**Kick-off: small six-axis robot arm with an electric hand**

Our dealers ask for a table-top robot for technical schools, laboratories and light assembly. It is to be a six-axis articulated arm, sold complete with a motorised two-finger hand. We plan 800 a year. Works cost should stay below €6,000 without the controller, and tooling must pay for itself in three years.

**Work**
- Reach 418 mm from the shoulder axis to the wrist centre; payload 1 kg besides the hand, in any pose.
- The hand takes parts up to 25 mm wide.
- Waist travel at least 270°; the tool turns a full circle.
- Speeds: waist 160°/s, shoulder 80°/s, elbow 120°/s, each wrist axis 160°/s.
- Repeatability ±0.03 mm.

**Place**
- Dry rooms, 5 to 40 °C, IP30, with students close by.
- At most 22 kg with the hand, so that a dealer can set it up without a hoist.
- Foot within 260 × 190 mm. The benches have four M8 threads on 190 × 144 mm and two 6 mm locating pins.

**Connections**
- Tools fit ISO 9409-1-31.5-4-M5.
- Our present controller stays in its own cabinet. It drives 200 V AC servos, 210 W in all, through one power and one signal cable with 39-contact round plugs, shell size 22.
- Users want four 4 mm air lines at the forearm.

**Behaviour**
- The arm must not drop when power fails.
- It must know its position after nine months unplugged.
- Dealers replace wear parts on their own benches with hand tools.

We mill, turn, paint and assemble in house. Suppliers nearby offer sand, gravity and die casting, forging, extrusion, sheet metal, plastics moulding, printing, gear cutting, plating, circuit boards and cable making.

The designer's answer:

**What one kilogram does to each joint**

The payload sits between the fingertips, 109 mm beyond the tool flange, and the flange is 72 mm from the wrist centre. At full stretch its lever about the shoulder is 418 + 72 + 109 = 599 mm, or 5.9 N m. The arm itself weighs far more: with links and hand I estimate about 30 N m at J2. This joint decides the design.

At the wrist, payload, a 0.6 kg hand and the 0.9 kg wrist itself make about 9.81 × (1 × 0.181 + 0.6 × 0.13 + 0.9 × 0.03) = 2.8 N m. J5 bears that with the tool level. J4 bears it when the tool is bent sideways.

**An elbow that stays bent**

I take a 250 mm upper arm, a 90 mm offset at the elbow and a 160 mm forearm. With J3 at its 60° limit, the wrist centre lies 418 mm from J2. The offset puts the forearm above the elbow and leaves room there for the J4 drive. The price is an arm that never straightens.

The upper arm is a fork around both shoulder and elbow. A single-sided arm is lighter, but the strong cup reducers have no through bore, so the cables would have to run outside. With a fork, one side holds reducer and belt. The other has a bearing on a hollow journal, and the cables pass through it.

**Motors beside their axes**

A motor in line with the J2 reducer needs no belt. But its 58 mm would start at the near wall, reach 5 mm into the far wall and close the cable way. So J1 to J5 have motors beside their axes and 3 mm pitch belts. J6 is driven directly, as its leads can leave sideways.

For the reducers I compare planetary and strain wave units. One arc minute of play at 599 mm is 0.17 mm, and the target is ±0.03 mm. All six are strain wave units with built-in crossed roller bearings.

**Ratios and torque**

A 50 W motor gives 0.16 N m at 3,000 rpm and runs to 5,000.

- J2: belt 20:48 and reducer 120:1 make 288:1. At 68% efficiency that is 31 N m, the reducer's own rating. Top speed is 5000 / 288 × 6 = 104°/s; I rate it at 90.
- J3: 133:1 with the same reducer size, 14 N m and 135°/s. The payload takes 3.6 N m of it.
- J1: 150:1. It lifts nothing and only accelerates: 8 N m rated, 24 peak, 180°/s.
- J4: 30 W and 150:1. Cold grease and seals take 0.155 of the 0.28 N m at the reducer's input, so a smaller motor is risky. Even so, (0.28 − 0.155) × 50 = 6 N m reach the joint. I rate it at 7.2 N m peak and at the 3.2 N m of J5, which bears the same load; 2.4 N m would fall 0.4 short with the tool bent sideways.
- J5: 15 W and 100:1, 3.2 N m. J6: 15 W and 80:1, 2.5 N m.

Together the motors have 210 W, as the controller allows.

The J2 motor holds weight all day. It sits on an aluminium saddle, bedded in heat paste on the shoulder wall, so that its estimated 12 W of loss goes into the casting.

**Holding and stopping**

J1, J3 and J5 have motors with brakes. J2 has a flat 0.5 N m brake on the reducer's input shaft: 0.5 × 120 = 60 N m at the joint, even if the belt breaks.

J1 to J5 meet padded stops 2° beyond their software limits. J1 can bring 6.4 J into its stop. A 12 mm pin therefore sinks into one of two solid urethane buffers, with about 2 kN. With a lever of about 12 mm that bends the pin with about 140 MPa. The other stops are sized for the drives' peak torque.

**Six castings and a plastic skin**

Grey iron with the same walls would weigh 2.7 times as much, and J2 has nothing to spare. Milling each link from solid aluminium wastes most of the block. Die casting needs a steel die per link, paid for by only 2,400 arms in three years. The cost aim decides for A356 sand castings, milled where something seats.

Sand casting asks for draft, stock on machined faces and bosses that a cutter can reach. In the shoulder both J2 seats are bored in one set-up, because reducer and far bearing share an axis.

The upper arm is two castings. The elbow's journal reaches 55 mm from the centre plane and the cheek's inner face lies at 48, so the elbow could not enter a one-piece fork. The far cheek is dowelled on after the elbow.

Covers are moulded ABS, mostly 2.5 mm thick. One arm cover serves both sides. Side screw holes that lie across the mould's pull are drilled in a jig, which saves slides. Small plates are laser-cut; flanges, journals and shafts are turned. J2 and J3 share reducer size, bearing holder and trunnion, and J1 and J3 share a motor plate, again for cost.

**Wires through turning joints**

J1 and J4 have hollow reducers with 21 and 19 mm bores. Plastic tubes keep wires and hoses off the fast shafts. There the wires lie loose and greased, so that each twists by itself; a jacketed cable would resist. At J2 and J3 the harness passes the hollow trunnions in a braided sleeve. At J5 the J6 motor's leads lie in a flat spiral under the far forearm cover.

The four air hoses follow the same way to couplings under the forearm. Two sockets on top serve the hand and its inputs.

Five 1.2 Ah lithium cells in the base keep the encoders counting: 5 × 1.2 Ah / 0.6 mA = 10,000 h.

**Bought parts**

Motors, reducers, belts, pulleys, bearings, seals, connectors and the gripper are bought. The gripper opens 28 mm with our fingers on it. We make the adapter between it and the standard flange.

**Building and mending it**

Motors go together with their mounts and pulleys on the bench. The shoulder, with its J1 reducer and J2 drive, is lowered into the base and screwed from below. The J1 motor and belt follow from below. Then come upper arm frame, elbow with forearm and wrist, far cheek, harness, J3 motor, covers and hand.

Belts are tensioned by sliding the motors on slots. Plug pairs and push-in hose ports in base and elbow open the harness, so the J1 and J4 belts come off over its ends. The cells lie under one cover with four screws.

**Check against the brief**

- Reach: met, 418 mm.
- Payload in any pose: met by calculation with the present hand at J4 and J5, not shown at J2 and J3. With the tool bent sideways J4 needs about 2.8 of its 3.2 N m, and J5 as much with the tool level. J2 needs about 30 of 31 N m at full reach, too close for an estimate. Before release its load must be summed from the parts' masses, and J3's likewise; J2's temperature there is to be tested.
- Part width: met, 28 mm for parts of 25.
- Travel: met, 300° at the waist (270° asked) and 400° at the tool (360°).
- Speeds: met, 180, 90 and 135°/s against 160, 80 and 120, and at least 180°/s at the wrist against 160.
- Repeatability: to be tested.
- Mass: met, 19.6 of 22 kg with the hand.
- Foot: met, 232 × 170 mm within 260 × 190, with the bench's holes and pins.
- IP30: to be tested with a 2.5 mm probe. The ring gaps under the drum and round the J4 reducer are up to 2 mm.
- Temperature range: to be tested, above all J1 and J4 starting cold.
- Students close by: not shown. J2's peak torque alone gives 62 / 0.599 = 104 N at the fingertips at full stretch, and the model has no guard around the arm. A risk assessment must settle the guard, or safe speed and force, before release.
- Tool flange, air lines, cables and 210 W: met, with PCD 31.5 and four M5, four 4 mm couplings, two 39-contact shell 22 plugs and 3 × 50 + 30 + 2 × 15 W.
- No drop: missed at the hand. J1, J2, J3 and J5 have brakes. J4 and J6 rely on friction; to be tested, J4 with the payload held out sideways and J6 with an off-centre load. If either slips, its motor needs a brake. The hand has no brake and may let its part go, which can hurt a student. Before release we must buy the gripper with a self-locking worm drive, as no brake wire reaches the hand, and test its hold on 1 kg without power; that may make the hand longer and heavier, so the loads on J2, J4 and J5 have to be worked out again. The model still lacks this gripper.
- Position memory: met by calculation with fresh cells, 10,000 h against about 6,600. A second such spell needs new ones.
- Service on the dealer's bench: met in layout for the cells and four of the belts. The J2 belt lies behind its brake, between the shoulder's walls; changing it is to be tested. Bearings, stop pads and buffers are bonded in; changing them with hand tools is to be tested.
- Cost: not costed. Sand castings, shared drive parts and jig-drilled covers serve it. Works cost has still to be summed against €6,000, and the payback of patterns and eight cover moulds against three years.

Other weak spots: after a full-speed overrun the seats and pads of J2 to J5 need inspection; their impact loads must be worked out before release. J6 has no hard stop, so only software protects its travel; how far the hand cord lets it overrun is also to be worked out. The wires on the J1 and J4 axes twist by an estimated 1,000° a metre and need a life test.

design.py (build123d, millimetres) builds the pieces and their assembly, and ends with product, the parts list, where each made piece names the folder of its shop programs. Its other words: bodies: what moves as one, the first standing still; joins: how the copies of a body hold; joints: a tree, each at 0 in the pose drawn; stops: copies that meet at the end of a range; couples: gears, screws, belts and cables; order: each copy with the way it comes from, and how far; show: about six seconds of the product at work; stands: false if it is held, hung or bolted down; mounted: what a wall, door or bench holds; part_of: the larger machine; carries: the load of its use; yearly: how many are made in a year; spec: the ratings, loads, sizes and flows of such a product; drives: what moves each axis; tools: tool points with their payload; harnesses: wires and cables with their ends, holds and runs, cut to length. Part 1 of 5:

FILE: design.py
"""Six-axis table-top robot arm with a motorised hand: 418 mm reach, 1 kg payload."""
from functools import cache
from math import acos, asin, atan2, cos, degrees, dist, pi, radians, sin, sqrt, tan
from typing import NamedTuple

from build123d import *


def polar(radius, angle, centre=(0, 0)):
    return centre[0] + radius * cos(radians(angle)), centre[1] + radius * sin(radians(angle))


def bolt_circle(diameter, count, start=0, centre=(0, 0)):
    return [polar(diameter / 2, start + 360 * k / count, centre) for k in range(count)]


def turned(points, angle, centre=(0, 0)):
    return [polar(v, angle + 90, polar(u, angle, centre)) for u, v in points]


def pairs_u(*points):
    return [(side * u, v) for u, v in points for side in (-1, 1)]


def pairs_v(*points):
    return [(u, side * v) for u, v in points for side in (-1, 1)]


# ---- Axes
SHOULDER_HEIGHT, UPPER_ARM, ELBOW_OFFSET, FOREARM, WRIST = 300, 250, 90, 160, 72
POSE = {"J1": -8, "J2": 42, "J3": 98, "J4": 0, "J5": 40, "J6": -8}
RANGE = {"J1": (-150, 150), "J2": (-60, 120), "J3": (60, 155), "J4": (-160, 160), "J5": (-90, 90), "J6": (-200, 200)}
OVERRUN = 2  # degrees from a software limit to its padded stop
CENTRE = [(0, 0)]

# ---- Shop sizes
CAST_DRAFT, MOULD_DRAFT, STOCK, LEAD_IN = 1, 1, 1.5, 0.5
FIT, LOOSE_FIT, PRESS = 0.02, 0.08, 0.03  # play of pilots and bonded bearings, play of trunnion pilots and cover seats, interference of pins
COVER_WALL, SEAM, CAST_SEAM = 2.5, 0.3, 1.1  # a seam between mouldings, and between a moulding and a cast face
PITCH = {3: 0.5, 4: 0.7, 5: 0.8, 8: 0.75}  # M8 is the fine thread of the couplings and hand sockets
CLEAR = {3: 3.4, 4: 4.5, 5: 5.5, 8: 9}
CAP_HEAD = {3: 5.5, 4: 7, 5: 8.5, 8: 13}  # ISO 4762
SUNK_HEAD = {3: 6.72, 4: 8.96}  # ISO 10642
DRILL_POINT = 118


# ---- Drives
class Reducer(NamedTuple):
    """A strain wave unit with a crossed roller bearing. Its flange stands on z = 0; its small end is at z = length."""
    flange_d: float
    flange: float
    flange_pcd: float
    flange_m: int
    body_d: float
    body: float
    end_d: float
    length: float
    end_pcd: float
    end_m: int
    pilot_d: float
    wave_d: float
    shaft_d: float
    bore: float
    cup: float = 0


HOLLOW_20 = Reducer(90, 8, 82, 3, 74, 16, 70, 34, 60, 4, 50, 50, 30, 21)  # J1; at 50:1, 25 N m rated and 56 repeated peak
SIZE_17 = Reducer(79, 8, 71, 4, 63, 34, 42, 37, 27, 5, 50, 42, 6, 10, 26)  # J2 and J3, long cup of the CSG-17-2UH class; 31 N m rated, 51 average, 70 repeated peak
HOLLOW_17 = Reducer(80, 6, 74, 3, 64, 13, 60, 32, 54, 3, 45, 42, 25, 19)  # J4, chosen for its bore; at 50:1, 16 N m rated and 34 repeated peak
SIZE_11 = Reducer(50, 5, 43, 3, 36, 18, 24, 21, 14, 3, 33, 27, 6, 8, 13)  # J5 and J6
PILOT, WAVE_AT, WAVE_WIDTH, SHAFT_FLAT = 2, 5.5, 6, 0.5
PILOT_PLAY = 0.3  # a pilot ends this far short of its bore's floor, so that the flange alone seats
OUTPUT_PILOT, OUTPUT_FACE_D = 2.5, 68  # the J2 and J3 outputs enter bores in faced bosses, which run 0.5 clear of the housings
INPUT_SEALS, SEAL_SEAT = {"J1": (HOLLOW_20.shaft_d, 37, 4), "J4": (HOLLOW_17.shaft_d, 32, 4)}, 4.2  # springless lip seals, series G
END_RING_D = 45  # the O-ring groove in the small end of a hollow unit


class Motor(NamedTuple):
    """An AC servo motor. Its face is z = 0 and its shaft points to +z."""
    frame: float
    corner: float
    stator: float
    brake: float
    encoder: float
    encoder_d: float
    rotor_d: float
    pilot_d: float
    shaft_d: float
    shaft: float
    screws: tuple
    m: int


MOTOR_50 = Motor(40, 13, 42, 20, 16, 34, 18, 30, 8, 13, tuple(bolt_circle(46, 2, 45)), 4)
MOTOR_15 = Motor(28, 5, 32, 20, 18, 28, 13, 14, 6, 12, tuple(bolt_circle(23, 2, 45)), 3)
MOTOR_30 = MOTOR_15._replace(stator=42)
BELT_PITCH, BELT_WIDTH, BELT_BACK, PITCH_LINE, TOOTH_DEPTH = 3, 6, 1.2, 0.38, 1.2  # HTD 3M
PULLEY_FACE, PULLEY_FLANGE = 6.5, 1
TEETH = {"J1": (20, 60), "J2": (20, 48), "J3": (24, 32), "J4": (18, 54), "J5": (20, 20)}  # motor, reducer
SPAN = {"J1": 60, "J2": 93.5, "J3": 127.4, "J4": 39.7, "J5": 66}  # belts of 246, 291, 339, 195 and 192 mm
TOWARD = {"J1": -27, "J2": 74, "J3": 90, "J4": -38, "J5": -15}  # from the motor to its reducer
PLATE_T, SMALL_PLATE_T, TENSION = 4, 3, 3
PLATE_SLOTS, J4_SLOTS, J5_SLOTS = [(27, -26), (27, 26), (-28, 0)], pairs_v((4, 19)), [(-23, 0), (0, -23)]
POST, BELT_PLANE = 15, 9  # the belt's middle lies BELT_PLANE ahead of the motor's face
INPUT_BEARING, CHEEK_BEARING, WRIST_BEARING = (8, 19, 6), (35, 47, 7), (25, 37, 7)  # 698-2RS, 6807-2RS, 6805-2RS
# The input bearings stand 12 apart and the belt runs 8 outside them: 60 N of belt puts 100 N on one of C = 2.2 kN, 80 000 h at 2250 rpm.
HOLDER_IN, HOLDER_OUT, HOLDER_BOSS_D, HOLDER_RIB_D = 4, 14, 25, 17
BRAKE_D, BRAKE_LENGTH, BRAKE_HUB_END, BRAKE_POSTS, BRAKE_TURN = 44, 14, 9, bolt_circle(59, 2), 150  # J2's brake, on the reducer's input shaft
O_RING_CORD, O_RING_GROOVE, O_RING_DEPTH = 1.5, 2, 1.2
HOLDER_CORD, HOLDER_REBATE, HOLDER_REBATE_DEPTH = 2.5, 3.3, 1.9  # this O-ring seals on the reducer's floor and presses the holder onto its seat
SHAFT_COLLAR_D, TUBE_WALL, TUBE_PLAY, TUBE_COLLAR, TUBE_PAST = 10, 0.75, 1, 2, 24
GREASE_PLUG, CHEEK_DOWEL, PICK_UP = 4, 4, 5  # a pick-up hole is reamed with one seat of a joint and clocked to bore the other


class Stop(NamedTuple):
    """A hardened pin, pressed in by depth, in a urethane sleeve."""
    pin: float
    length: float
    depth: float
    pad: float
    pad_length: float


# At peak torque the pins press their sleeves with 25, 17, 5 and 13 MPa (J2 to J5), under a fifth of the wall in Shore 55 D.
MAIN_STOP, J4_STOP, J5_STOP = Stop(10, 14, 7, 18, 8), Stop(6, 14, 6, 12, 8), Stop(5, 20, 5.5, 8, 5)
STOP_PLAY, J5_PAD_LIFT, J5_PIN_THREAD = 0.5, 1.5, 7
# J1 overruns with up to 6.4 J. Its pin sinks 7 mm into one of two cradled buffers, with 2 kN at most: 55 MPa on its seat, 135 MPa in the pin.
J1_PIN, J1_PIN_LENGTH, J1_PIN_DEPTH, BUFFER_D, BUFFER_LENGTH = 12, 45, 23, 18, 30

# ---- Base: z up from the floor, x ahead
FOOT_REAR, FOOT_FRONT, FOOT_HALF, FOOT_T, FOOT_CORNER, FOOT_BLEND = -149, 83, 85, 16, 10, 3
FOOT_BOLTS = pairs_v((-126, 72), (64, 72))
FOOT_DOWELS, FOOT_DOWEL = [(-140, -61), (44, 74)], 6  # H7, for the bench's locating pins
HEEL_END, HEEL_RELIEF, DATUM_END, DATUM_DEPTH = -108, 4, 54, 2
ARCH_REAR, ARCH_FRONT, ARCH_HEIGHT, ARCH_T = -88, -8, 18, 8
BASE_R, BASE_TOP, TAIL, TAIL_HALF, TAIL_CORNER = 76, 169, -138, 60, 10
BASE_WALL, BAY_WALL = 8, 4.5
ROOF_R, ROOF_CENTRE, ROOF_SKIRT, ROOF_EDGE, ROOF_FRONT = 184, (-20, -15), 7, 5, -34
ROOF_COLLAR_GAP, ROOF_COLLAR_BLEND = 2, 1  # the battery cover's collar rises this near to the drum, for IP30
ROOF_REAR_SCREWS, ROOF_FRONT_SCREWS, ROOF_PAD = pairs_v((-123, 44)), pairs_v((-49, 61)), 160
DECK_UNDER, DECK_TOP, J1_SEAT = 121, 126, 127
BOTTOM_SCREWS, BOTTOM_T = pairs_v((-108, 48), (34, 50)), 2.5
BASE_POST, BASE_POST_END, BATTERY_WIRE_HOLE = (-48, -34), 52, (-120, 0)
BASE_EARTHS, BASE_EARTH_SEAT = [(-104, 18), (-20, -49)], 117
PANEL_X, PANEL_T, PANEL_HALF, PANEL_LOW, PANEL_HIGH = -134, 3, 50, 22, 114
PANEL_SCREWS = [*pairs_u((45, 80), (45, 108)), (0, 27)]
SOCKETS, SOCKET_HOLE, SOCKET_BARREL, SOCKET_FLANGE, SOCKET_FLANGE_T = pairs_u((26, 52)), 35, 33.3, 39.7, 2.5
SOCKET_PATTERN = pairs_u((31.75 / 2, 31.75 / 2), (31.75 / 2, -31.75 / 2))  # MIL-DTL-83723, shell 22
SOCKET_SCREWS = [p for centre in SOCKETS for p in turned(SOCKET_PATTERN, 0, centre)]
AIR_INLETS = [(18 * (k - 1.5), 101) for k in range(4)]
BOARD_AT, BOARD_LENGTH, BOARD_WIDTH, BOARD_T, BOARD_LIFT = (-89, 0), 46, 104, 1.6, 4.5
BOARD_SCREWS, CELLS = pairs_v((16, 47.5), (-18, 30)), [(5, 17 * (k - 2)) for k in range(5)]
CELL_D, CELL_LENGTH, CELL_HOLDER = 14.5, 25, (33, 16.5, 11)  # 1/2 AA
J1_MOTOR = polar(-SPAN["J1"], TOWARD["J1"])
J1_STOP_R, BUFFER_R, BUFFER_FLOOR, BUFFER_SOCKET, J1_LUG_GAP, BUSH = 53, 56, 129.5, 6, 2, (8, 10, 12)

# ---- Shoulder: as the base, turned with J1
DRUM_R, DRUM_LOW, LEDGE_AT, LEDGE_SLOPE, LEDGE_EDGE, LEDGE_COVE = 74, 170.5, 223, 26, 4, 12
TOWER_HALF, TOWER_R, TOWER_CROWN_R, TOWER_FLARE, TOWER_NECK, TOWER_OPENING = 46.5, 56, 66, 12, 33, 47
REAR_PULL = 30  # the rear cover leaves its mould along the ledge
DRUM_SCREW, LUG_END, TONGUE_T = (6, 195), 68, 1.5
TOWER_SCREWS = [(18, 240), (-48.5, 261.5)]  # in the far flanks of the front and the rear cover
FLOOR_UNDER, FLOOR_T, FLOOR_R = J1_SEAT + HOLLOW_20.length, 8, 65
NEAR_WALL, FAR_WALL, WALL_R, WALL_REAR = (-30, -21), (32, 40), 45, -58
J1_PIN_AT, J1_BOSS_HALF, J1_BOSS_TOP = (0, -J1_STOP_R), 13, 192
SHOULDER_CLAMP, SHOULDER_CLAMP_SEAT = (24.5, 252), 14  # on a boss of the far wall
SHOULDER_EARTH, SHOULDER_EARTH_SEAT = (sum(NEAR_WALL) / 2, 272), -46  # in the near wall's rear edge
J2_AXIS = (0, SHOULDER_HEIGHT)
J2_MOTOR = polar(-SPAN["J2"], TOWARD["J2"], J2_AXIS)
# The J2 motor holds the arm's weight. Its aluminium saddle, bedded in heat paste, leads its 12 W into the near wall at 0.3 K/W
SADDLE_T, SADDLE_TURN, BELT_ROOM = POST + PLATE_T, 90 - TOWARD["J2"], 3
SADDLE_SLOTS, SADDLE_SLOT = [(17, -35), (27, 21), (-18, 25.5)], 5.2
TRUNNION_D, TRUNNION_T, TRUNNION_PILOT, TRUNNION_BORE, TRUNNION_PCD = 91, 7, 66, 28, 78
STOP_R, STOP_AT = 36, 180 + sum(RANGE["J3"]) / 2  # the J3 groove lies evenly about the shank

# ---- Upper arm: z from J2 to J3
HUB_R, SHANK_R, HUB_BLEND, CHEEK_IN, CHEEK_OUT, ARM_HALF = 58, 42, 30, 48, 58, 83
COVER_EDGE, COVER_FALL, COVER_FALL_FROM = 7, 12, -12
ARM_COVER_SCREWS = pairs_u((34, 41), (34, 210))
BRIDGE_LOW, BRIDGE_HIGH, BRIDGE_WALL = 69, 183, 5
BRIDGE_SCREWS, BRIDGE_DOWELS = pairs_u((32, 78), (32, 174)), [(32, 87), (-32, 165)]
ACCESSORY_HOLES, CHEEK_RECESS = [(-39, 137), (-39, 175)], 4
ARM_CLAMPS, ARM_EARTH, HUB_TOP = [(-12, 90), (-12, 162)], (19, 164), -75
J3_AXIS = (0, UPPER_ARM)
J3_MOTOR = polar(-SPAN["J3"], TOWARD["J3"], J3_AXIS)

# ---- Elbow: origin on J3, x along the forearm
ELBOW_HALF, ELBOW_FRONT, ELBOW_REAR, ELBOW_TOP, ELBOW_TAIL_TOP, ELBOW_SEAM = 54, 48.5, -148, 138, 127, 18
ELBOW_CORNER, ELBOW_EDGE, ARCH_R, CHIN, ELBOW_OPENING = 30, 10, 48, 45, 42
TRAY_HALF, TRAY_CURVE = 46, [(-150, -2), (-95, -5), (-35, -25)]
ELBOW_SCREWS, TRAY_SCREWS = [(-102, 114), (23, 124)], [(-115, 6), (-52, -6)]
BARREL_R, WEB_T = 46.5, 7
BULKHEAD, RIM_HALF, RIM_T, ELBOW_EARTH = (12, 20), 50.5, 5.5, (-60, 121)
GUARD_HALF, GUARD_T, GUARD_LOW, GUARD_SCREWS = 45.5, 3, 36, pairs_u((30, 41))
UNION_AT, UNION_LENGTH, UNION_SIDE, SPINE_SEAT = (-94, 58), 30, 22, 5.5
J4_AXIS = (0, ELBOW_OFFSET)
J4_MOTOR = polar(-SPAN["J4"], TOWARD["J4"], J4_AXIS)
J4_STOP_R, DOG_T = 38.5, 6

# ---- Forearm: origin on the wrist centre
FORK_REAR, FORK_DEPTH, FORK_R, FORK_HALF, FORK_GAP, FORK_THROAT = -110, 43, 41, 37, 27.5, -37
FORK_ROOM, FORK_ROOM_HALF, FORK_FLOOR, FORK_POST, FORK_POST_END = (-103, -44), 36.5, -32, (-92, -12), -8
FOREARM_HALF, FOREARM_WALL, FOREARM_EDGE = 54, 2, 5
FOREARM_SCREWS = pairs_v((-37, 34.5))
KNOCK_OUTS, KNOCK_OUT_WIDTH = [((-72, -30), 38), ((-60, 29), 32)], 11
COWL, COWL_BLEND = [(-24, 34.5, 14), (-50, 27, 13.5)], 6  # a blister on the cover's top edge; it ends short of the wrist ring's sweep
COWL_CORE, COWL_CORE_END = [(-18, 43.3, 1.5), (-24, 44, 2.3), (-33, 43.1, 1.3)], 51
AIR_OUTLETS, HAND_SOCKETS = pairs_v((-50, 7), (-63, 7)), pairs_v((-91, 15))
J5_MOTOR = polar(-SPAN["J5"], TOWARD["J5"])
WRIST_TRUNNION_D, WRIST_TRUNNION_T, WRIST_TRUNNION_PILOT, WRIST_TRUNNION_BORE, WRIST_TRUNNION_PCD = 45, 2.5, 28, 20, 36
J5_STOP_R, THROAT_RELIEF, WRIST_CLIP, CLIP_SPACER, PIN_SPACER, FORK_EARTH = 28, 40, (-27, -33), 6, 2, (-31, 0)

# ---- Wrist: origin on the wrist centre, x along J6. Hand: origin on the flange's face, z along J6
WRIST_HALF, WRIST_R, WRIST_FACE, WRIST_FLANGE_T = 26, 28, 33, 6
WRIST_LIP_R, WRIST_LIP_T = 31, 2  # a lip on the far side covers the J5 stop slot, for IP30
RING_D, RING_LENGTH = 76, 22
FLANGE_D, FLANGE_RECESS, FLANGE_PCD, FLANGE_PIN = 40, 20, 31.5, 5  # ISO 9409-1-31.5-4-M5
FLANGE_T, FLANGE_FLOOR = WRIST - WRIST_FACE - WRIST_FLANGE_T - SIZE_11.length, 3
ADAPTER_D, ADAPTER_SKIRT, ADAPTER_T, ADAPTER_BOSS_D, ADAPTER_BOSS = 70, 5, 4, 46, 10
HAND_SIZE, HAND_GUIDE, HAND_SOCKET_AT, HAND_PLUG = (58, 54, 66), (32, 52, 16), 15, 46
HAND_LID, HAND_LID_T, HAND_LID_SCREWS, HAND_SIDE_SCREW = (3, 23, 11, 63), 1, [(x, z) for x in (8, 18) for z in (16, 58)], (-4, 7)
JAW, JAW_AT, JAW_STROKE = (16, 10, 8), 10, (-4, 10)
FINGER_LENGTH, FINGER_FOOT, FINGER_BACK, FINGER_T = 22, 4, -2, 3
GRIP_PAD, GRIP_PAD_T = 14, 1


# ---- Sketches. Points are (x, y) on faces that look along Z, (x, z) along Y and (y, z) along X.
def way_of(way):
    return Vector(*[float(way[0] + "1") * (axis == way[1]) for axis in "XYZ"])


def sketch_plane(way, level):
    return {"X": Plane.YZ.offset(level), "Y": Plane.XZ.offset(-level), "Z": Plane.XY.offset(level)}[way[1]]


def spot(way, level, at=(0, 0), turn=0):
    """The place at a point of a face, with z along way and x at the angle turn."""
    plane = sketch_plane(way, level)
    origin = plane.from_local_coords(tuple(at))
    return Location(Plane(origin, plane.from_local_coords(polar(1, turn, at)) - origin, way_of(way)))


def spots(way, level, points):
    return [spot(way, level, at) for at in points]


def disc(diameter, at=(0, 0)):
    with BuildSketch() as sketch:
        with Locations(at):
            Circle(diameter / 2)
    return sketch.sketch


def outline(*corners):
    """A polygon through corners (u, v) or (u, v, radius)."""
    with BuildSketch() as sketch:
        Polygon(*[corner[:2] for corner in corners], align=None)
        for u, v, *radius in corners:
            if radius and radius[0]:
                fillet(sketch.vertices().sort_by_distance((u, v, 0))[0], radius[0])
    return sketch.sketch


def slab(u0, u1, v0, v1, radius=0):
    return outline((u0, v0, radius), (u1, v0, radius), (u1, v1, radius), (u0, v1, radius))


def hull(*circles):
    """The outline drawn taut round circles (u, v, radius), listed anticlockwise."""
    legs = list(zip(circles, circles[1:] + circles[:1]))
    normals = [degrees(atan2(b[1] - a[1], b[0] - a[0]) + asin((a[2] - b[2]) / dist(a[:2], b[:2]))) - 90 for a, b in legs]
    with BuildSketch() as sketch:
        with BuildLine():
            for k, (a, b) in enumerate(legs):
                CenterArc(a[:2], a[2], normals[k - 1], (normals[k] - normals[k - 1]) % 360)
                Line(polar(a[2], normals[k], a), polar(b[2], normals[k], b))
        make_face()
    return sketch.sketch


def arc_slot(centre, radius, start, end, width):
    with BuildSketch() as sketch:
        with BuildLine(mode=Mode.PRIVATE):
            path = CenterArc(centre, radius, start, end - start)
        SlotArc(path, width)
    return sketch.sketch


def prism(sketch, axis, start, end, draft=0, edge=0):
    """A sketch extruded along an axis from start to end. It narrows by draft; edge rounds its far end."""
    way = ("+" if end > start else "-") + axis
    along, plane = way_of(way), sketch_plane(way, start)
    solid = Solid.extrude(plane.location * sketch.face(), along * abs(end - start))
    if draft:
        sides = [face for face in solid.faces() if abs(face.normal_at().dot(along)) < 0.5]
        solid = solid.draft(sides, Plane(plane.origin, z_dir=along), draft)
    if edge:
        solid = solid.fillet(edge, solid.faces().sort_by(Axis((0, 0, 0), along))[-1].edges())
    return solid


def rod(diameter, start, end, at=(0, 0), axis="Z", draft=0, edge=0):
    return prism(disc(diameter, at), axis, start, end, draft, edge)


def parted(sketch, axis, low, high, at=0):
    """A cast prism, drafted both ways from its parting."""
    return prism(sketch, axis, at, low, CAST_DRAFT).fuse(prism(sketch, axis, at, high, CAST_DRAFT))


def lathe_section(profile):
    """The half section through points (diameter, z) or (diameter, z, chamfer)."""
    with BuildSketch(Plane.XZ) as sketch:
        Polygon(*[(d / 2, z) for d, z in chamfered(profile)], align=None)
    return sketch.sketch


def chamfered(profile):
    points = []
    for k, (d, z, *size) in enumerate(profile):
        if not size:
            points.append((d, z))
            continue
        for other in (profile[k - 1], profile[(k + 1) % len(profile)]):
            share = size[0] / dist((d / 2, z), (other[0] / 2, other[1]))
            points.append((d + (other[0] - d) * share, z + (other[1] - z) * share))
    return points


def cut(*solids):
    for solid in solids:
        add(solid, mode=Mode.SUBTRACT)


def keep(solid):
    add(solid, mode=Mode.INTERSECT)


# ---- Machined features. way is the side from which the tool comes.
class Hole(NamedTuple):
    """Holes from a face at level. kind: drill, tap or ream; sink: the diameter of a countersink."""
    name: str
    kind: str
    way: str
    level: float
    at: list
    d: float
    depth: float
    sink: float = 0


class Seat(NamedTuple):
    """Round recesses from mouth to floor. kind: spot (faced or counterbored), mill, bore (H7, with a lead-in),
    line (H7, bored through the seat opposite in the same set-up) or lead-in (the chamfer of such a bore)."""
    name: str
    kind: str
    way: str
    mouth: float
    floor: float
    at: list
    d: float


class Pocket(NamedTuple):
    """An outline milled from mouth to floor; its corners suit the cutter."""
    name: str
    way: str
    mouth: float
    floor: float
    shape: Sketch
    cutter: float


def pilot_hole(hole):
    """Diameter and depth of the drill that goes first."""
    if hole.kind == "tap":
        return round(hole.d - PITCH[hole.d] + 0.01, 1), hole.depth + 2 * PITCH[hole.d]
    return (round(hole.d - 0.2, 1), hole.depth + 1) if hole.kind == "ream" else (hole.d, hole.depth)


def feature_solids(feature):
    if isinstance(feature, Pocket):
        return [prism(feature.shape, feature.way[1], feature.floor, feature.mouth)]
    d = feature.d
    if isinstance(feature, Seat):
        level, depth = feature.mouth, abs(feature.mouth - feature.floor)
        mouth = [(d + 2 * LEAD_IN, 0), (d, -LEAD_IN)] if feature.kind in ("bore", "lead-in") else [(d, 0)]
        profile = [(0, 0), *mouth, (d, -depth), (0, -depth)]
    else:
        level, (drill, deep) = feature.level, pilot_hole(feature)
        mouth = [(feature.sink + 2, 1), (d, (d - feature.sink) / 2)] if feature.sink else [(d, 1)]
        step = [(d, -feature.depth), (drill, -feature.depth)] if drill < d else []
        profile = [(0, 1), *mouth, *step, (drill, -deep), (0, -deep - drill / 2 / tan(radians(DRILL_POINT / 2)))]
    tool = Solid.revolve(lathe_section(profile).face(), 360, Axis.Z)
    return [place * tool for place in spots(feature.way, level, feature.at)]


def machine(features):
    """Takes the features out of the part that is being built."""
    for feature in features:
        add(feature_solids(feature), mode=Mode.SUBTRACT)


def machined(blank, features):
    with BuildPart() as piece:
        add(blank)
        machine(features)
    return piece.part


def lathed(profile, features=()):
    with BuildPart() as piece:
        revolve(lathe_section(profile), Axis.Z)
        machine(features)
    return piece.part


def slope(height, draft=MOULD_DRAFT):
    return height * tan(radians(draft))


def pitch_d(teeth):
    return teeth * BELT_PITCH / pi


def angle_between(first, second, apart):
    """Degrees between two points at these radii that lie so far apart."""
    return degrees(acos((first ** 2 + second ** 2 - apart ** 2) / (2 * first * second)))


def groove_overrun(radius):
    """Degrees from a limit to the centre of a groove's end, so that the pad touches at OVERRUN."""
    return OVERRUN - degrees(STOP_PLAY / radius)


def stop_groove(centre, radius, limits, stop):
    return arc_slot(centre, radius, min(limits) - groove_overrun(radius), max(limits) + groove_overrun(radius), stop.pad + 2 * STOP_PLAY)


# ---- Skins and the covers cut from them. A skin with an inset is the room inside it.
def base_plan(inset=0):
    corner = max(TAIL_CORNER - inset, 4)
    x, y = TAIL + inset + corner, TAIL_HALF - inset - corner
    return hull((0, 0, BASE_R - inset), (x, y, corner), (x, -y, corner))


def roof(inset=0):
    return rod(2 * (ROOF_R - inset), -2 * FOOT_HALF, 2 * FOOT_HALF, ROOF_CENTRE, "Y")


ROOF_SEATS = [(ROOF_REAR_SCREWS, DECK_TOP, DECK_TOP + 5), (ROOF_FRONT_SCREWS, ROOF_PAD, ROOF_PAD + 4)]  # screws, pad, head


def battery_cover_skin(inset=0):
    with BuildPart() as skin:
        add(prism(base_plan(inset + slope(100, CAST_DRAFT)), "Z", 100, BASE_TOP + 10, CAST_DRAFT))
        keep(roof(inset))
        fillet(skin.faces().sort_by(Axis.Z)[-1].edges(), ROOF_EDGE - inset)
    return skin.part


def battery_cover_front():
    """What the shoulder and the collar of the base take out of the cover."""
    ahead = slab(ROOF_FRONT - 1, FOOT_FRONT, -FOOT_HALF, FOOT_HALF)
    return rod(2 * FLOOR_R + 8, BASE_TOP + 1, DECK_TOP, draft=MOULD_DRAFT) + prism(ahead, "Z", DECK_TOP, BASE_TOP + 1, MOULD_DRAFT)


def battery_cover_wells():
    return [well for points, pad, head in ROOF_SEATS for at in points for well in screw_well(at, "Z", pad, head, head + 15)]


def screw_well(at, axis, foot, head, top):
    """A moulded M3 clearance hole from foot to head, and the well for its head."""
    return [rod(CLEAR[3], foot, head, at, axis, -MOULD_DRAFT / 2), rod(6.2, head, top, at, axis, -MOULD_DRAFT)]


def make_battery_cover():
    collar_top = DRUM_LOW - ROOF_COLLAR_GAP
    collar = rod(2 * (DRUM_R - COVER_WALL), DRUM_LOW, DECK_TOP, draft=-MOULD_DRAFT)
    with BuildPart() as cover:
        add([battery_cover_skin(), collar])
        cut(battery_cover_skin(COVER_WALL), roof(ROOF_SKIRT - CAST_SEAM))
        for points, pad, head in ROOF_SEATS:
            for at in points:
                add(rod(9, pad, BASE_TOP, at, "Z", -MOULD_DRAFT) & battery_cover_skin(COVER_WALL / 2))
        cut(battery_cover_front(), *battery_cover_wells())
        fillet([e for e in cover.edges() if all(solid.shell().distance_to(e @ 0.5) < 0.01 for solid in (collar, roof()))], ROOF_COLLAR_BLEND)
        split(bisect_by=Plane.XY.offset(collar_top), keep=Keep.BOTTOM)
    return cover.part


def tower_section(inset):
    """Half the crowned section of the tower, from the J2 axis to its back."""
    edge, half = inset - TOWER_R, TOWER_HALF + 2
    with BuildSketch() as section:
        with BuildLine():
            Polyline((edge + 1, half), (0, half), (0, -half), (edge + 1, -half))
            ThreePointArc((edge + 1, -half), (inset - TOWER_CROWN_R, 0), (edge + 1, half))
        make_face()
    return section.face()


def tower_flank(x):
    return TOWER_HALF - slope(abs(x), 0.7)


def ledge(inset):
    """The sloping top of the drum, with the coves that lead into the tower's flanks and neck."""
    flank, neck, cove, far = tower_flank(DRUM_R + 1) - inset, TOWER_NECK - inset, LEDGE_COVE + inset, DRUM_R + 1
    level, fall = LEDGE_AT - inset / cos(radians(LEDGE_SLOPE)), tan(radians(LEDGE_SLOPE))
    half = [(far, -2 * far), (far, -inset), (flank, -inset, cove), (flank, 2 * far)]
    across = prism(outline(*half, *[(-y, *rest) for y, *rest in half[::-1]]), "X", -2 * far, 2 * far)
    along = outline((-far, DECK_TOP), (far, DECK_TOP), (far, level - far * fall), (neck, level - neck * fall, 2 * LEDGE_COVE + inset), (neck, SHOULDER_HEIGHT), (-far, SHOULDER_HEIGHT))
    return (Pos(0, 0, LEDGE_AT) * Rot(0, LEDGE_SLOPE, 0) * across) & prism(along, "Y", 0.5 - far, far - 0.5)


@cache
def shoulder_skin(inset=0):
    low, radius, half = DRUM_LOW - bool(inset), DRUM_R - inset, TOWER_HALF - inset
    top, flank = SHOULDER_HEIGHT + DRUM_R, tower_flank(DRUM_R + 1) - inset
    between = prism(outline((-DRUM_R - 1, -flank), (0, -half), (DRUM_R + 1, -flank), (DRUM_R + 1, flank), (0, half), (-DRUM_R - 1, flank)), "Z", low, top)
    column = Rot(0, 0, 180) * rod(2 * radius, low, top)
    with BuildPart() as tower:
        section = Pos(0, 0, SHOULDER_HEIGHT) * Rot(0, TOWER_FLARE, 0) * tower_section(inset)
        revolve(section, Axis((0, 0, SHOULDER_HEIGHT), (0, 1, 0)), 270)
        extrude(section, SHOULDER_HEIGHT / 2, dir=(-sin(radians(TOWER_FLARE)), 0, -cos(radians(TOWER_FLARE))))
        add(prism(slab(-TOWER_NECK, TOWER_NECK - inset, -TOWER_HALF - 1, TOWER_HALF + 1), "Z", low, SHOULDER_HEIGHT))
        keep(between)
        keep(column)
    with BuildPart() as skin:
        add(column)
        keep(ledge(inset))
        fillet(skin.edges().filter_by(GeomType.ELLIPSE).sort_by(SortBy.LENGTH)[-1], LEDGE_EDGE - inset)
        cut(between.split(Plane.YZ, Keep.BOTTOM))
        add(tower.part)
    return skin.part


def tower_opening(side):
    """The notch round the J2 hubs in the front (1) or rear (-1) cover; it opens along that cover's pull."""
    away = polar(DRUM_R, 180 if side > 0 else -REAR_PULL, J2_AXIS)
    notch = hull((*J2_AXIS, TOWER_OPENING), (*away, TOWER_OPENING + 2))
    return [prism(notch, "Y", s * (TOWER_HALF - 2 * COVER_WALL), s * (TOWER_HALF + 0.5)) for s in (-1, 1)]


DRUM_FACE = sqrt(DRUM_R ** 2 - DRUM_SCREW[0] ** 2)
DRUM_HOLES = [Hole("Drum screw", "drill", way, side * DRUM_FACE, [DRUM_SCREW], CLEAR[3], 6, SUNK_HEAD[3]) for way, side in (("-Y", -1), ("+Y", 1))]
TONGUE_HOLES = [Hole("Drum screw", "drill", way, side * (LUG_END + TONGUE_T), [DRUM_SCREW], CLEAR[3], 5) for way, side in (("-Y", -1), ("+Y", 1))]
TOWER_HOLES = [Hole("Tower screw", "drill", "+Y", tower_flank(at[0]), [at], CLEAR[3], 4, SUNK_HEAD[3]) for at in TOWER_SCREWS]
FRONT_COVER_HOLES, REAR_COVER_HOLES = DRUM_HOLES + TOWER_HOLES[:1], TONGUE_HOLES + TOWER_HOLES[1:]


def front_cover_moulding():
    with BuildPart() as cover:
        add(shoulder_skin())
        cut(shoulder_skin(COVER_WALL))
        for side in (-1, 1):  # pads that bear on the rear cover's tongues
            pad = slab(side * (LUG_END + TONGUE_T), side * DRUM_R, DRUM_SCREW[1] - 8, DRUM_SCREW[1] + 8)
            add(prism(pad, "X", 0, 20, MOULD_DRAFT / 2) & rod(2 * DRUM_R - COVER_WALL, DRUM_LOW, LEDGE_AT))
        split(bisect_by=Plane.YZ.offset(SEAM / 2))
        cut(*tower_opening(1))
    return cover.part


def make_shoulder_front_cover():
    return machined(front_cover_moulding(), FRONT_COVER_HOLES)


def rear_cover_tongue(side):
    """A tongue along the rear cover's pull, which the front cover's screw clamps."""
    root = slope(40, MOULD_DRAFT / 2)
    blade = prism(slab(side * (LUG_END - root), side * (LUG_END + TONGUE_T + root), -6, 6), "X", -44, 5, MOULD_DRAFT / 2)
    return (Pos(DRUM_SCREW[0], 0, DRUM_SCREW[1]) * Rot(0, REAR_PULL, 0) * blade) & rod(2 * DRUM_R - COVER_WALL, DRUM_LOW, LEDGE_AT)


def rear_cover_moulding():
    with BuildPart() as cover:
        add(shoulder_skin())
        cut(shoulder_skin(COVER_WALL))
        split(bisect_by=Plane.YZ.offset(-SEAM / 2), keep=Keep.BOTTOM)
        add([rear_cover_tongue(side) for side in (-1, 1)])
        cut(*tower_opening(-1))
    return cover.part


def make_shoulder_rear_cover():
    return machined(rear_cover_moulding(), REAR_COVER_HOLES)


def arm_plan(inset=0):
    with BuildSketch() as plan:
        Circle(HUB_R - inset)
        add(hull((0, 0, SHANK_R - inset), (*J3_AXIS, SHANK_R - inset)))
        fillet(plan.vertices().filter_by_position(Axis.Y, 10, HUB_R + 30), HUB_BLEND + inset)
    return plan.sketch


@cache
def arm_cover_skin(inset=0):
    face, end = inset - ARM_HALF, UPPER_ARM + HUB_R
    with BuildSketch() as crown:
        with BuildLine():
            flat = Line((face, end), (face, COVER_FALL_FROM))
            fall = TangentArc(flat @ 1, (face + COVER_FALL, -HUB_R - 1), tangent=flat % 1)
            Polyline(fall @ 1, (0, -HUB_R - 1), (0, end), flat @ 0)
        make_face()
    with BuildPart() as skin:
        add(prism(arm_plan(inset), "Y", -CHEEK_OUT, -ARM_HALF - 1, MOULD_DRAFT))
        keep(prism(crown.sketch, "X", -2 * HUB_R, 2 * HUB_R))
        tops = skin.faces().filter_by(lambda f: f.normal_at().Y < -0.5)
        fillet([e for f in tops for e in f.edges() if sum(e in g.edges() for g in tops) == 1], COVER_EDGE - inset)
    return skin.part


ARM_COVER_HEAD, FOREARM_COVER_HEAD = ARM_HALF - 5.5, FOREARM_HALF - 3.5


def arm_cover_wells():
    return [well for at in ARM_COVER_SCREWS for well in screw_well(at, "Y", -CHEEK_OUT, -ARM_COVER_HEAD, -ARM_HALF - 1)]


def make_arm_cover():
    with BuildPart() as cover:
        add(arm_cover_skin())
        cut(arm_cover_skin(COVER_WALL))
        for at in ARM_COVER_SCREWS:
            add(rod(6.6, -CHEEK_OUT, -ARM_COVER_HEAD, at, "Y", -MOULD_DRAFT))
            add(rod(11, 2 - ARM_COVER_HEAD, -ARM_HALF, at, "Y", -MOULD_DRAFT) & arm_cover_skin(COVER_WALL / 2))
        cut(*arm_cover_wells())
    return cover.part


def elbow_plan(half, rear, front, corner, nose=0):
    return outline((rear, -half, corner), (front, -half, nose), (front, half, nose), (rear, half, corner))


@cache
def elbow_skin(inset=0):
    past = ELBOW_FRONT + 20
    with BuildSketch() as side:
        with BuildLine():
            flat = Line((past, ELBOW_TOP - inset), (-20, ELBOW_TOP - inset))
            fall = TangentArc(flat @ 1, (ELBOW_REAR - 1, ELBOW_TAIL_TOP - inset), tangent=flat % 1)
            Polyline(fall @ 1, (ELBOW_REAR - 1, 0), (past, 0), flat @ 0)
        make_face()
    with BuildPart() as skin:
        add(prism(elbow_plan(ELBOW_HALF + 1 - inset, ELBOW_REAR + inset, past - 5, ELBOW_CORNER - inset), "Z", ELBOW_SEAM, ELBOW_TOP + 1, MOULD_DRAFT))
        keep(prism(side.sketch, "Y", -2 * ELBOW_HALF, 2 * ELBOW_HALF))
        tops = skin.faces().filter_by(lambda f: f.normal_at().Z > 0.5)
        fillet([e for f in tops for e in f.edges() if sum(e in g.edges() for g in tops) == 1 and e.center().X < ELBOW_FRONT], ELBOW_EDGE - inset)
        split(bisect_by=Plane((ELBOW_FRONT - inset, 0, ELBOW_OFFSET), z_dir=(1, 0, slope(1, 0.6))), keep=Keep.BOTTOM)
    return skin.part


def guard_plan(low, gap=0):
    top, half = ELBOW_OFFSET + 1 + gap, GUARD_HALF + gap
    return outline((-half - slope(top - low), low), (half + slope(top - low), low), (half, top, 1 + gap), (-half, top, 1 + gap))


def elbow_cover_openings():
    """The arch over the upper arm, and the notch round the J4 reducer and its guard."""
    with BuildSketch() as arch:
        Circle(ARCH_R)
        add(slab(0, ELBOW_FRONT + 60, 0, CHIN))
    with BuildSketch() as notch:
        add([disc(2 * ELBOW_OPENING, J4_AXIS), guard_plan(0, SEAM)])
    return [prism(arch.sketch, "Y", -2 * ELBOW_HALF, 2 * ELBOW_HALF), prism(notch.sketch, "X", ELBOW_FRONT - 6, ELBOW_FRONT + 60)]


def elbow_flank(z):
    return ELBOW_HALF + 1 - slope(z - ELBOW_SEAM)


def tray_flank(z):
    return TRAY_HALF - slope(ELBOW_SEAM - z)


def flank_holes(points, flank):
    return [Hole("Cover screw", "drill", way, side * flank(at[1]), [at], CLEAR[3], 4, SUNK_HEAD[3]) for way, side in (("-Y", -1), ("+Y", 1)) for at in points]


ELBOW_COVER_HOLES, TRAY_HOLES = flank_holes(ELBOW_SCREWS, elbow_flank), flank_holes(TRAY_SCREWS, tray_flank)


def elbow_cover_moulding():
    with BuildPart() as cover:
        add(elbow_skin())
        cut(elbow_skin(COVER_WALL), *elbow_cover_openings())
    return cover.part


def make_elbow_cover():
    return machined(elbow_cover_moulding(), ELBOW_COVER_HOLES)


def tray_skin(inset=0):
    top = ELBOW_SEAM + COVER_WALL
    with BuildSketch() as side:
        with BuildLine():
            belly = ThreePointArc(*[(x, z + inset) for x, z in TRAY_CURVE])
            Polyline(belly @ 1, (TRAY_CURVE[-1][0], top), (TRAY_CURVE[0][0], top), belly @ 0)
        make_face()
    with BuildPart() as skin:
        add(prism(elbow_plan(tray_flank(top) - inset, ELBOW_REAR + COVER_WALL + 1 + inset, 0, ELBOW_CORNER - 10 - inset), "Z", top, -BARREL_R, MOULD_DRAFT))
        keep(prism(side.sketch, "Y", -ELBOW_HALF, ELBOW_HALF))
        under = skin.faces().filter_by(lambda f: f.normal_at().Z < -0.5)[0]
        fillet(under.edges().sort_by(Axis.X)[:-1], 4 - inset)
    return skin.part


def tray_moulding():
    lip = COVER_WALL + SEAM
    with BuildPart() as tray:
        add(tray_skin())
        add(prism(elbow_plan(ELBOW_HALF + 1 - lip, ELBOW_REAR + lip, TRAY_CURVE[-1][0], ELBOW_CORNER - lip), "Z", ELBOW_SEAM + COVER_WALL, ELBOW_SEAM, MOULD_DRAFT))
        cut(tray_skin(COVER_WALL), tray_opening())
    return tray.part


def tray_opening():
    return rod(2 * (BARREL_R + CAST_SEAM), -2 * ELBOW_HALF, 2 * ELBOW_HALF, axis="Y")


def make_elbow_tray():
    return machined(tray_moulding(), TRAY_HOLES)


def fork_plan(inset=0, rear=FORK_REAR):
    corner = max(FOREARM_EDGE + 1 - inset, 2)
    x, z = rear + inset + corner, FORK_DEPTH - inset - corner
    return hull((0, 0, FORK_R - inset), (x, z, corner), (x, -z, corner))


def forearm_cover_skin(inset=0):
    with BuildSketch() as plan:
        add(fork_plan(inset, FORK_REAR + SEAM))
        if not inset:
            edge = plan.wire()
            add(hull(*COWL))
            fillet([v for v in plan.vertices().filter_by_position(Axis.X, COWL[1][0], -1) if edge.distance_to(v) < 0.01], COWL_BLEND)
    return prism(plan.sketch, "Y", -FORK_HALF, inset - FOREARM_HALF, MOULD_DRAFT, FOREARM_EDGE - inset)


def cowl_core(into_wall=0):
    return prism(hull(*[(x, z, r + into_wall) for x, z, r in COWL_CORE]), "Y", -FORK_HALF, -COWL_CORE_END - into_wall, MOULD_DRAFT)


def forearm_cover_wells():
    return [well for at in FOREARM_SCREWS for well in screw_well(at, "Y", -FORK_HALF, -FOREARM_COVER_HEAD, -FOREARM_HALF - 1)]


def make_forearm_cover():
    with BuildPart() as cover:
        add(forearm_cover_skin())
        cut(forearm_cover_skin(FOREARM_WALL), cowl_core())
        for at in FOREARM_SCREWS:
            add(rod(6.6, -FORK_HALF, -FOREARM_COVER_HEAD, at, "Y", -MOULD_DRAFT))
            add(rod(11, 2 - FOREARM_COVER_HEAD, -FOREARM_HALF, at, "Y", -MOULD_DRAFT) & forearm_cover_skin(FOREARM_WALL / 2))
        cut(*forearm_cover_wells())
        for (x, z), length in KNOCK_OUTS:  # grooves round the knock-outs for hand cables
            reach = (length - KNOCK_OUT_WIDTH) / 2
            outer, inner = (hull((x - reach, z, r), (x + reach, z, r)) for r in (KNOCK_OUT_WIDTH / 2, KNOCK_OUT_WIDTH / 2 - 1.2))
            cut(prism(outer, "Y", 0.7 - FOREARM_HALF, -FOREARM_HALF - 1, -10) - prism(inner, "Y", 0.7 - FOREARM_HALF, -FOREARM_HALF - 1, 10))
    return cover.part


def make_forearm_far_cover():
    return mirror(make_forearm_cover(), Plane.XZ)


# ---- Castings, and what is machined on them
def flange_screws(reducer, count, start=0, centre=(0, 0)):
    return bolt_circle(reducer.flange_pcd, count, start, centre)


def end_screws(reducer, count, start=0, centre=(0, 0)):
    return bolt_circle(reducer.end_pcd, count, start, centre)


# Screw and pin patterns
J1_FIXED, J1_TURNING, J1_POSTS = end_screws(HOLLOW_20, 8, 22.5), flange_screws(HOLLOW_20, 8, 22.5), turned(PLATE_SLOTS, TOWARD["J1"], J1_MOTOR)
J2_FIXED, J2_TURNING, SADDLE_SCREWS = flange_screws(SIZE_17, 6, 0, J2_AXIS), end_screws(SIZE_17, 6), turned(SADDLE_SLOTS, TOWARD["J2"] + SADDLE_TURN, J2_MOTOR)
J3_FIXED, J3_TURNING, J3_POSTS = flange_screws(SIZE_17, 6, 0, J3_AXIS), end_screws(SIZE_17, 6, 30), turned(PLATE_SLOTS, TOWARD["J3"], J3_MOTOR)
J4_FIXED = end_screws(HOLLOW_17, 4, 45, J4_AXIS) + end_screws(HOLLOW_17, 2, 0, J4_AXIS)
J4_TURNING, J4_POSTS = flange_screws(HOLLOW_17, 4, 45) + pairs_u(polar(HOLLOW_17.flange_pcd / 2, 75)), turned(J4_SLOTS, TOWARD["J4"], J4_MOTOR)
J5_FIXED, J5_TURNING, J5_POSTS = flange_screws(SIZE_11, 4, 45 + TOWARD["J5"]), end_screws(SIZE_11, 4, 45), turned(J5_SLOTS, TOWARD["J5"], J5_MOTOR)
J6_FIXED, J6_TURNING = flange_screws(SIZE_11, 4, 45), end_screws(SIZE_11, 4, 45)
BUFFERS = pairs_u(polar(BUFFER_R, RANGE["J1"][1] + OVERRUN - 90 + angle_between(J1_STOP_R, BUFFER_R, (J1_PIN + BUFFER_D) / 2)))
J4_STOPS, DOG_SCREWS = pairs_u(polar(J4_STOP_R, RANGE["J4"][1] + groove_overrun(J4_STOP_R) - 90, J4_AXIS)), pairs_u(polar(HOLLOW_17.flange_pcd / 2, -75))
J2_BRAKE_POSTS = turned(BRAKE_POSTS, BRAKE_TURN, J2_AXIS)
TRUNNION_SCREWS, WRIST_TRUNNION_SCREWS = bolt_circle(TRUNNION_PCD, 4, 45), bolt_circle(WRIST_TRUNNION_PCD, 4, 45)
BOARD_BOSSES, BOARD_LEVEL, BOTTOM_LEVEL, BOLT_SEAT = turned(BOARD_SCREWS, 0, BOARD_AT), DECK_TOP + BOARD_LIFT, ARCH_HEIGHT + BOTTOM_T, FOOT_T - 1.6


def base_casting():
    foot_plan = slab(FOOT_REAR, FOOT_FRONT, -FOOT_HALF, FOOT_HALF, FOOT_CORNER)
    hump, span = ARCH_HEIGHT + ARCH_T, FOOT_HALF + 1
    foot_side = outline((FOOT_REAR - 1, -STOCK), (FOOT_FRONT + 1, -STOCK), (FOOT_FRONT + 1, FOOT_T), (ARCH_FRONT + 10, FOOT_T, 4), (ARCH_FRONT + 2, hump, 6),
                        (ARCH_REAR - 2, hump, 6), (ARCH_REAR - 10, FOOT_T, 4), (FOOT_REAR - 1, FOOT_T))
    arch = outline((ARCH_REAR - 3, -3), (ARCH_FRONT + 3, -3), (ARCH_FRONT - 2, ARCH_HEIGHT, 4), (ARCH_REAR + 2, ARCH_HEIGHT, 4))
    within, ribs_end = prism(base_plan(BAY_WALL - 0.5), "Z", 0, BASE_TOP, CAST_DRAFT), BOTTOM_LEVEL - STOCK
    with BuildSketch() as room:
        add(base_plan(BASE_WALL + 0.5))
        corners = room.vertices()
        for x, y in BOTTOM_SCREWS:
            add(hull((x, y, 6), (x * 1.4 if x > 0 else x, y * 1.4, 8)), mode=Mode.SUBTRACT)
        rim = base_plan(BASE_WALL + 0.5).wire()
        fillet([v for v in room.vertices() if rim.distance_to(v) < 0.01 < min(v.distance_to(c) for c in corners)], 4)
    with BuildPart() as base:
        wall = add(prism(base_plan(), "Z", 0, BASE_TOP, CAST_DRAFT, 1)).shell()
        cut(prism(slab(TAIL - 10, ROOF_FRONT, -span, span), "Z", BASE_TOP + 1, 90, CAST_DRAFT) - roof(ROOF_SKIRT))
        add(prism(foot_plan, "Z", -STOCK, hump, 2 * CAST_DRAFT) & prism(foot_side, "Y", -span, span))
        fillet([e for e in base.edges().filter_by_position(Axis.Z, FOOT_T - 0.1, hump + 0.1) if wall.distance_to(e @ 0.5) < 0.01], FOOT_BLEND)
        cut(prism(base_plan(BASE_WALL), "Z", -2, ribs_end, CAST_DRAFT), prism(room.sketch, "Z", ribs_end, DECK_UNDER - STOCK, CAST_DRAFT, 2), prism(arch, "Y", -span, span))
        cut(prism(base_plan(BAY_WALL + slope(BASE_TOP, CAST_DRAFT)), "Z", BASE_TOP + 1, DECK_TOP + STOCK, CAST_DRAFT, 3))
        for x, y in ROOF_FRONT_SCREWS:
            add(prism(hull((x, y, 5), (x, y * 1.2, 7)), "Z", ROOF_PAD + STOCK, DECK_TOP, -CAST_DRAFT) & within)
        add([rod(8, BOARD_LEVEL + STOCK, DECK_TOP, at, draft=-5) for at in BOARD_BOSSES])
        add(rod(14, DECK_UNDER, BASE_POST_END - STOCK, BASE_POST, draft=1.5, edge=1))
        add([rod(11, DECK_UNDER, BASE_EARTH_SEAT - STOCK, at, draft=5) for at in BASE_EARTHS])
        # the J1 buffers stand in a plinth, on both sides of a buttress that joins deck and wall
        add(prism(outline((-22, 43, 8), (22, 43, 8), (32, BASE_R), (-32, BASE_R)), "Z", BUFFER_FLOOR + BUFFER_SOCKET, DECK_TOP, -2 * CAST_DRAFT) & within)
        add(prism(outline((-5.5, 48, 2), (5.5, 48, 2), (20, BASE_R), (-20, BASE_R)), "Z", FLOOR_UNDER - J1_LUG_GAP, DECK_TOP, -2 * CAST_DRAFT) & within)
        add(rod(HOLLOW_20.flange_d + 2, J1_SEAT + PILOT + 1, DECK_TOP, draft=-30))
        cut(rod(HOLLOW_20.shaft_d, J1_SEAT + 4, DECK_UNDER - 2, draft=3))
    return base.part


BASE_FEATURES = [
    Pocket("Mounting face", "-Z", -STOCK, 0, slab(FOOT_REAR - 15, FOOT_FRONT + 15, -FOOT_HALF - 15, FOOT_HALF + 15, 32), 63),

    *[feature for side in (-1, 1) for feature in (
        Pocket("Heel relief", "-Z", 0, HEEL_RELIEF, slab(HEEL_END, ARCH_REAR + 4, *sorted((side * 42, side * (FOOT_HALF + 10))), 9.2), 18),
        Pocket("Side datum", "-Z", 0, FOOT_T + 1, slab(ARCH_FRONT + 10, DATUM_END + 3, *sorted((side * (FOOT_HALF - DATUM_DEPTH), side * (FOOT_HALF + 17))), 9.2), 18))],
    Seat("Deck underside", "mill", "-Z", DECK_UNDER - STOCK, DECK_UNDER, CENTRE, 72),
    Seat("Earth seats", "spot", "-Z", BASE_EARTH_SEAT - STOCK, BASE_EARTH_SEAT, BASE_EARTHS, 14),
    Seat("Motor post seats", "spot", "-Z", DECK_UNDER - STOCK, DECK_UNDER, J1_POSTS, 14),
    Seat("Bottom plate seats", "mill", "-Z", -STOCK, BOTTOM_LEVEL, BOTTOM_SCREWS, 22),
    Seat("Clamp seat", "spot", "-Z", BASE_POST_END - STOCK, BASE_POST_END, [BASE_POST], 14),
    Hole("Clamp screw", "tap", "-Z", BASE_POST_END, [BASE_POST], 4, 8),
    Hole("Bottom plate screws", "tap", "-Z", BOTTOM_LEVEL, BOTTOM_SCREWS, 3, 8),
    Hole("Mounting holes", "drill", "-Z", 0, FOOT_BOLTS, CLEAR[8], FOOT_T + 1),
    Hole("Locating holes", "ream", "-Z", 0, FOOT_DOWELS, FOOT_DOWEL, 9),
    Seat("Bolt seats", "spot", "+Z", FOOT_T + 1, BOLT_SEAT, FOOT_BOLTS, 18),
    Seat("J1 reducer seat", "bore", "+Z", J1_SEAT + PILOT + 1, J1_SEAT, CENTRE, HOLLOW_20.end_d + FIT),
    Seat("J1 seal seat", "bore", "+Z", J1_SEAT, J1_SEAT - SEAL_SEAT, CENTRE, INPUT_SEALS["J1"][1]),
    Seat("J1 shaft", "mill", "+Z", J1_SEAT - SEAL_SEAT, DECK_UNDER - 1, CENTRE, HOLLOW_20.shaft_d + 3),
    Seat("Buffer cradles", "mill", "+Z", FLOOR_UNDER, BUFFER_FLOOR, BUFFERS, BUFFER_D + 0.1),
    Seat("Board seats", "spot", "+Z", BOARD_LEVEL + STOCK, BOARD_LEVEL, BOARD_BOSSES, 10),
    Seat("Rear cover seats", "spot", "+Z", DECK_TOP + 10, DECK_TOP, ROOF_REAR_SCREWS, 10),
    Seat("Front cover seats", "spot", "+Z", ROOF_PAD + 3, ROOF_PAD, ROOF_FRONT_SCREWS, 18),
    Hole("J1 reducer screws", "drill", "+Z", J1_SEAT, J1_FIXED, CLEAR[4], 7),
    Hole("Battery lead", "drill", "+Z", DECK_TOP + STOCK, [BATTERY_WIRE_HOLE], BUSH[1], BUSH[2]),
    Hole("Motor posts and earth screws", "tap", "+Z", J1_SEAT + PILOT + 1, J1_POSTS + BASE_EARTHS, 4, 14.5),
    Hole("Board screws", "tap", "+Z", BOARD_LEVEL, BOARD_BOSSES, 3, 8),
    Hole("Rear cover screws", "tap", "+Z", DECK_TOP, ROOF_REAR_SCREWS, 3, 6),
    Hole("Front cover screws", "tap", "+Z", ROOF_PAD, ROOF_FRONT_SCREWS, 3, 7),
    Pocket("Connector plate seat", "-X", TAIL - 1, PANEL_X, slab(-PANEL_HALF - 0.5, PANEL_HALF + 0.5, PANEL_LOW - 0.5, PANEL_HIGH + 0.5, 5.5), 10),
    Pocket("Socket window", "-X", PANEL_X, PANEL_X + 8, slab(-46, 46, 32, 74.5, 5.5), 10),
    Pocket("Coupling window", "-X", PANEL_X, PANEL_X + 8, slab(-36, 36, AIR_INLETS[0][1] - 8, AIR_INLETS[0][1] + 8, 5.5), 10),
    Pocket("Way to the J1 pulley's set screw", "-X", PANEL_X, PANEL_X + 8, slab(-6, 6, AIR_INLETS[0][1], PANEL_HIGH - 0.5, 5.5), 10),
    Hole("Connector plate screws", "tap", "-X", PANEL_X, PANEL_SCREWS, 4, 8),
]


def make_base():
    return machined(base_casting(), BASE_FEATURES)


TOWER_RIB, TOWER_SEATS = TOWER_HALF - COVER_WALL + STOCK, [(x, z, tower_flank(x) - COVER_WALL - LOOSE_FIT) for x, z in TOWER_SCREWS]


def shoulder_casting():
    stock, top, neck = STOCK + 1, SHOULDER_HEIGHT + WALL_R + 5, TOWER_NECK - 5.5
    under, floor = FLOOR_UNDER - stock, FLOOR_UNDER + FLOOR_T + 1
    (a, b), (c, d), edge = (NEAR_WALL[0] - stock, NEAR_WALL[1] + stock), (FAR_WALL[0], FAR_WALL[1] + stock), FLOOR_R + 5
    section = outline((-edge, under), (edge, under), (edge, floor), (d, floor, 4), (d, top), (c, top), (c, floor, 5),
                      (b, floor, 5), (b, top), (a, top), (a, floor, 4), (-edge, floor))
    with BuildSketch() as far:
        add(disc(2 * WALL_R, J2_AXIS))
        add(outline((-30, under), (neck, under), (neck, SHOULDER_HEIGHT), (1 - WALL_R, SHOULDER_HEIGHT + 5), (-56.5, 250, 3), (-1.5, 247, 12), (-1.5, 186, 8), (-30, floor + 6)))
    with BuildSketch() as near:
        add(disc(2 * WALL_R, J2_AXIS))
        add(outline((-38, under), (neck, under), (neck, SHOULDER_HEIGHT), (1 - WALL_R, SHOULDER_HEIGHT + 5), (WALL_REAR + 3, 240, 30), (WALL_REAR, 183, 4), (-38, floor + 4, 4)))
    with BuildPart() as shoulder:
        add([prism(near.sketch, "Y", a - 5, b + 6), prism(far.sketch, "Y", c - 6, d + 5)])
        keep(parted(section, "X", -edge, edge))
        pin_boss = parted(slab(-edge, NEAR_WALL[0], under + 2, J1_BOSS_TOP), "X", -J1_BOSS_HALF, J1_BOSS_HALF)
        add(rod(2 * FLOOR_R, under - 1, J1_BOSS_TOP + 1) & (parted(slab(-edge, edge, under, floor), "X", -edge, edge) + pin_boss))
        for side, root in ((-1, NEAR_WALL[0]), (1, FAR_WALL[1])):
            add(parted(slab(root, side * (LUG_END + STOCK), DRUM_SCREW[1] - 6, DRUM_SCREW[1] + 6), "X", -1, 12))
        for x, z in TOWER_SCREWS:
            add(parted(slab(c + 6, TOWER_RIB, z - 4, z + 4), "X", min(x - 5, -1), max(x + 5, 1)))
        add(parted(Pos(SHOULDER_CLAMP) * slab(-6.5, 12, -6.5, 6.5, 2), "X", -1, SHOULDER_CLAMP_SEAT + 12))
    return shoulder.part
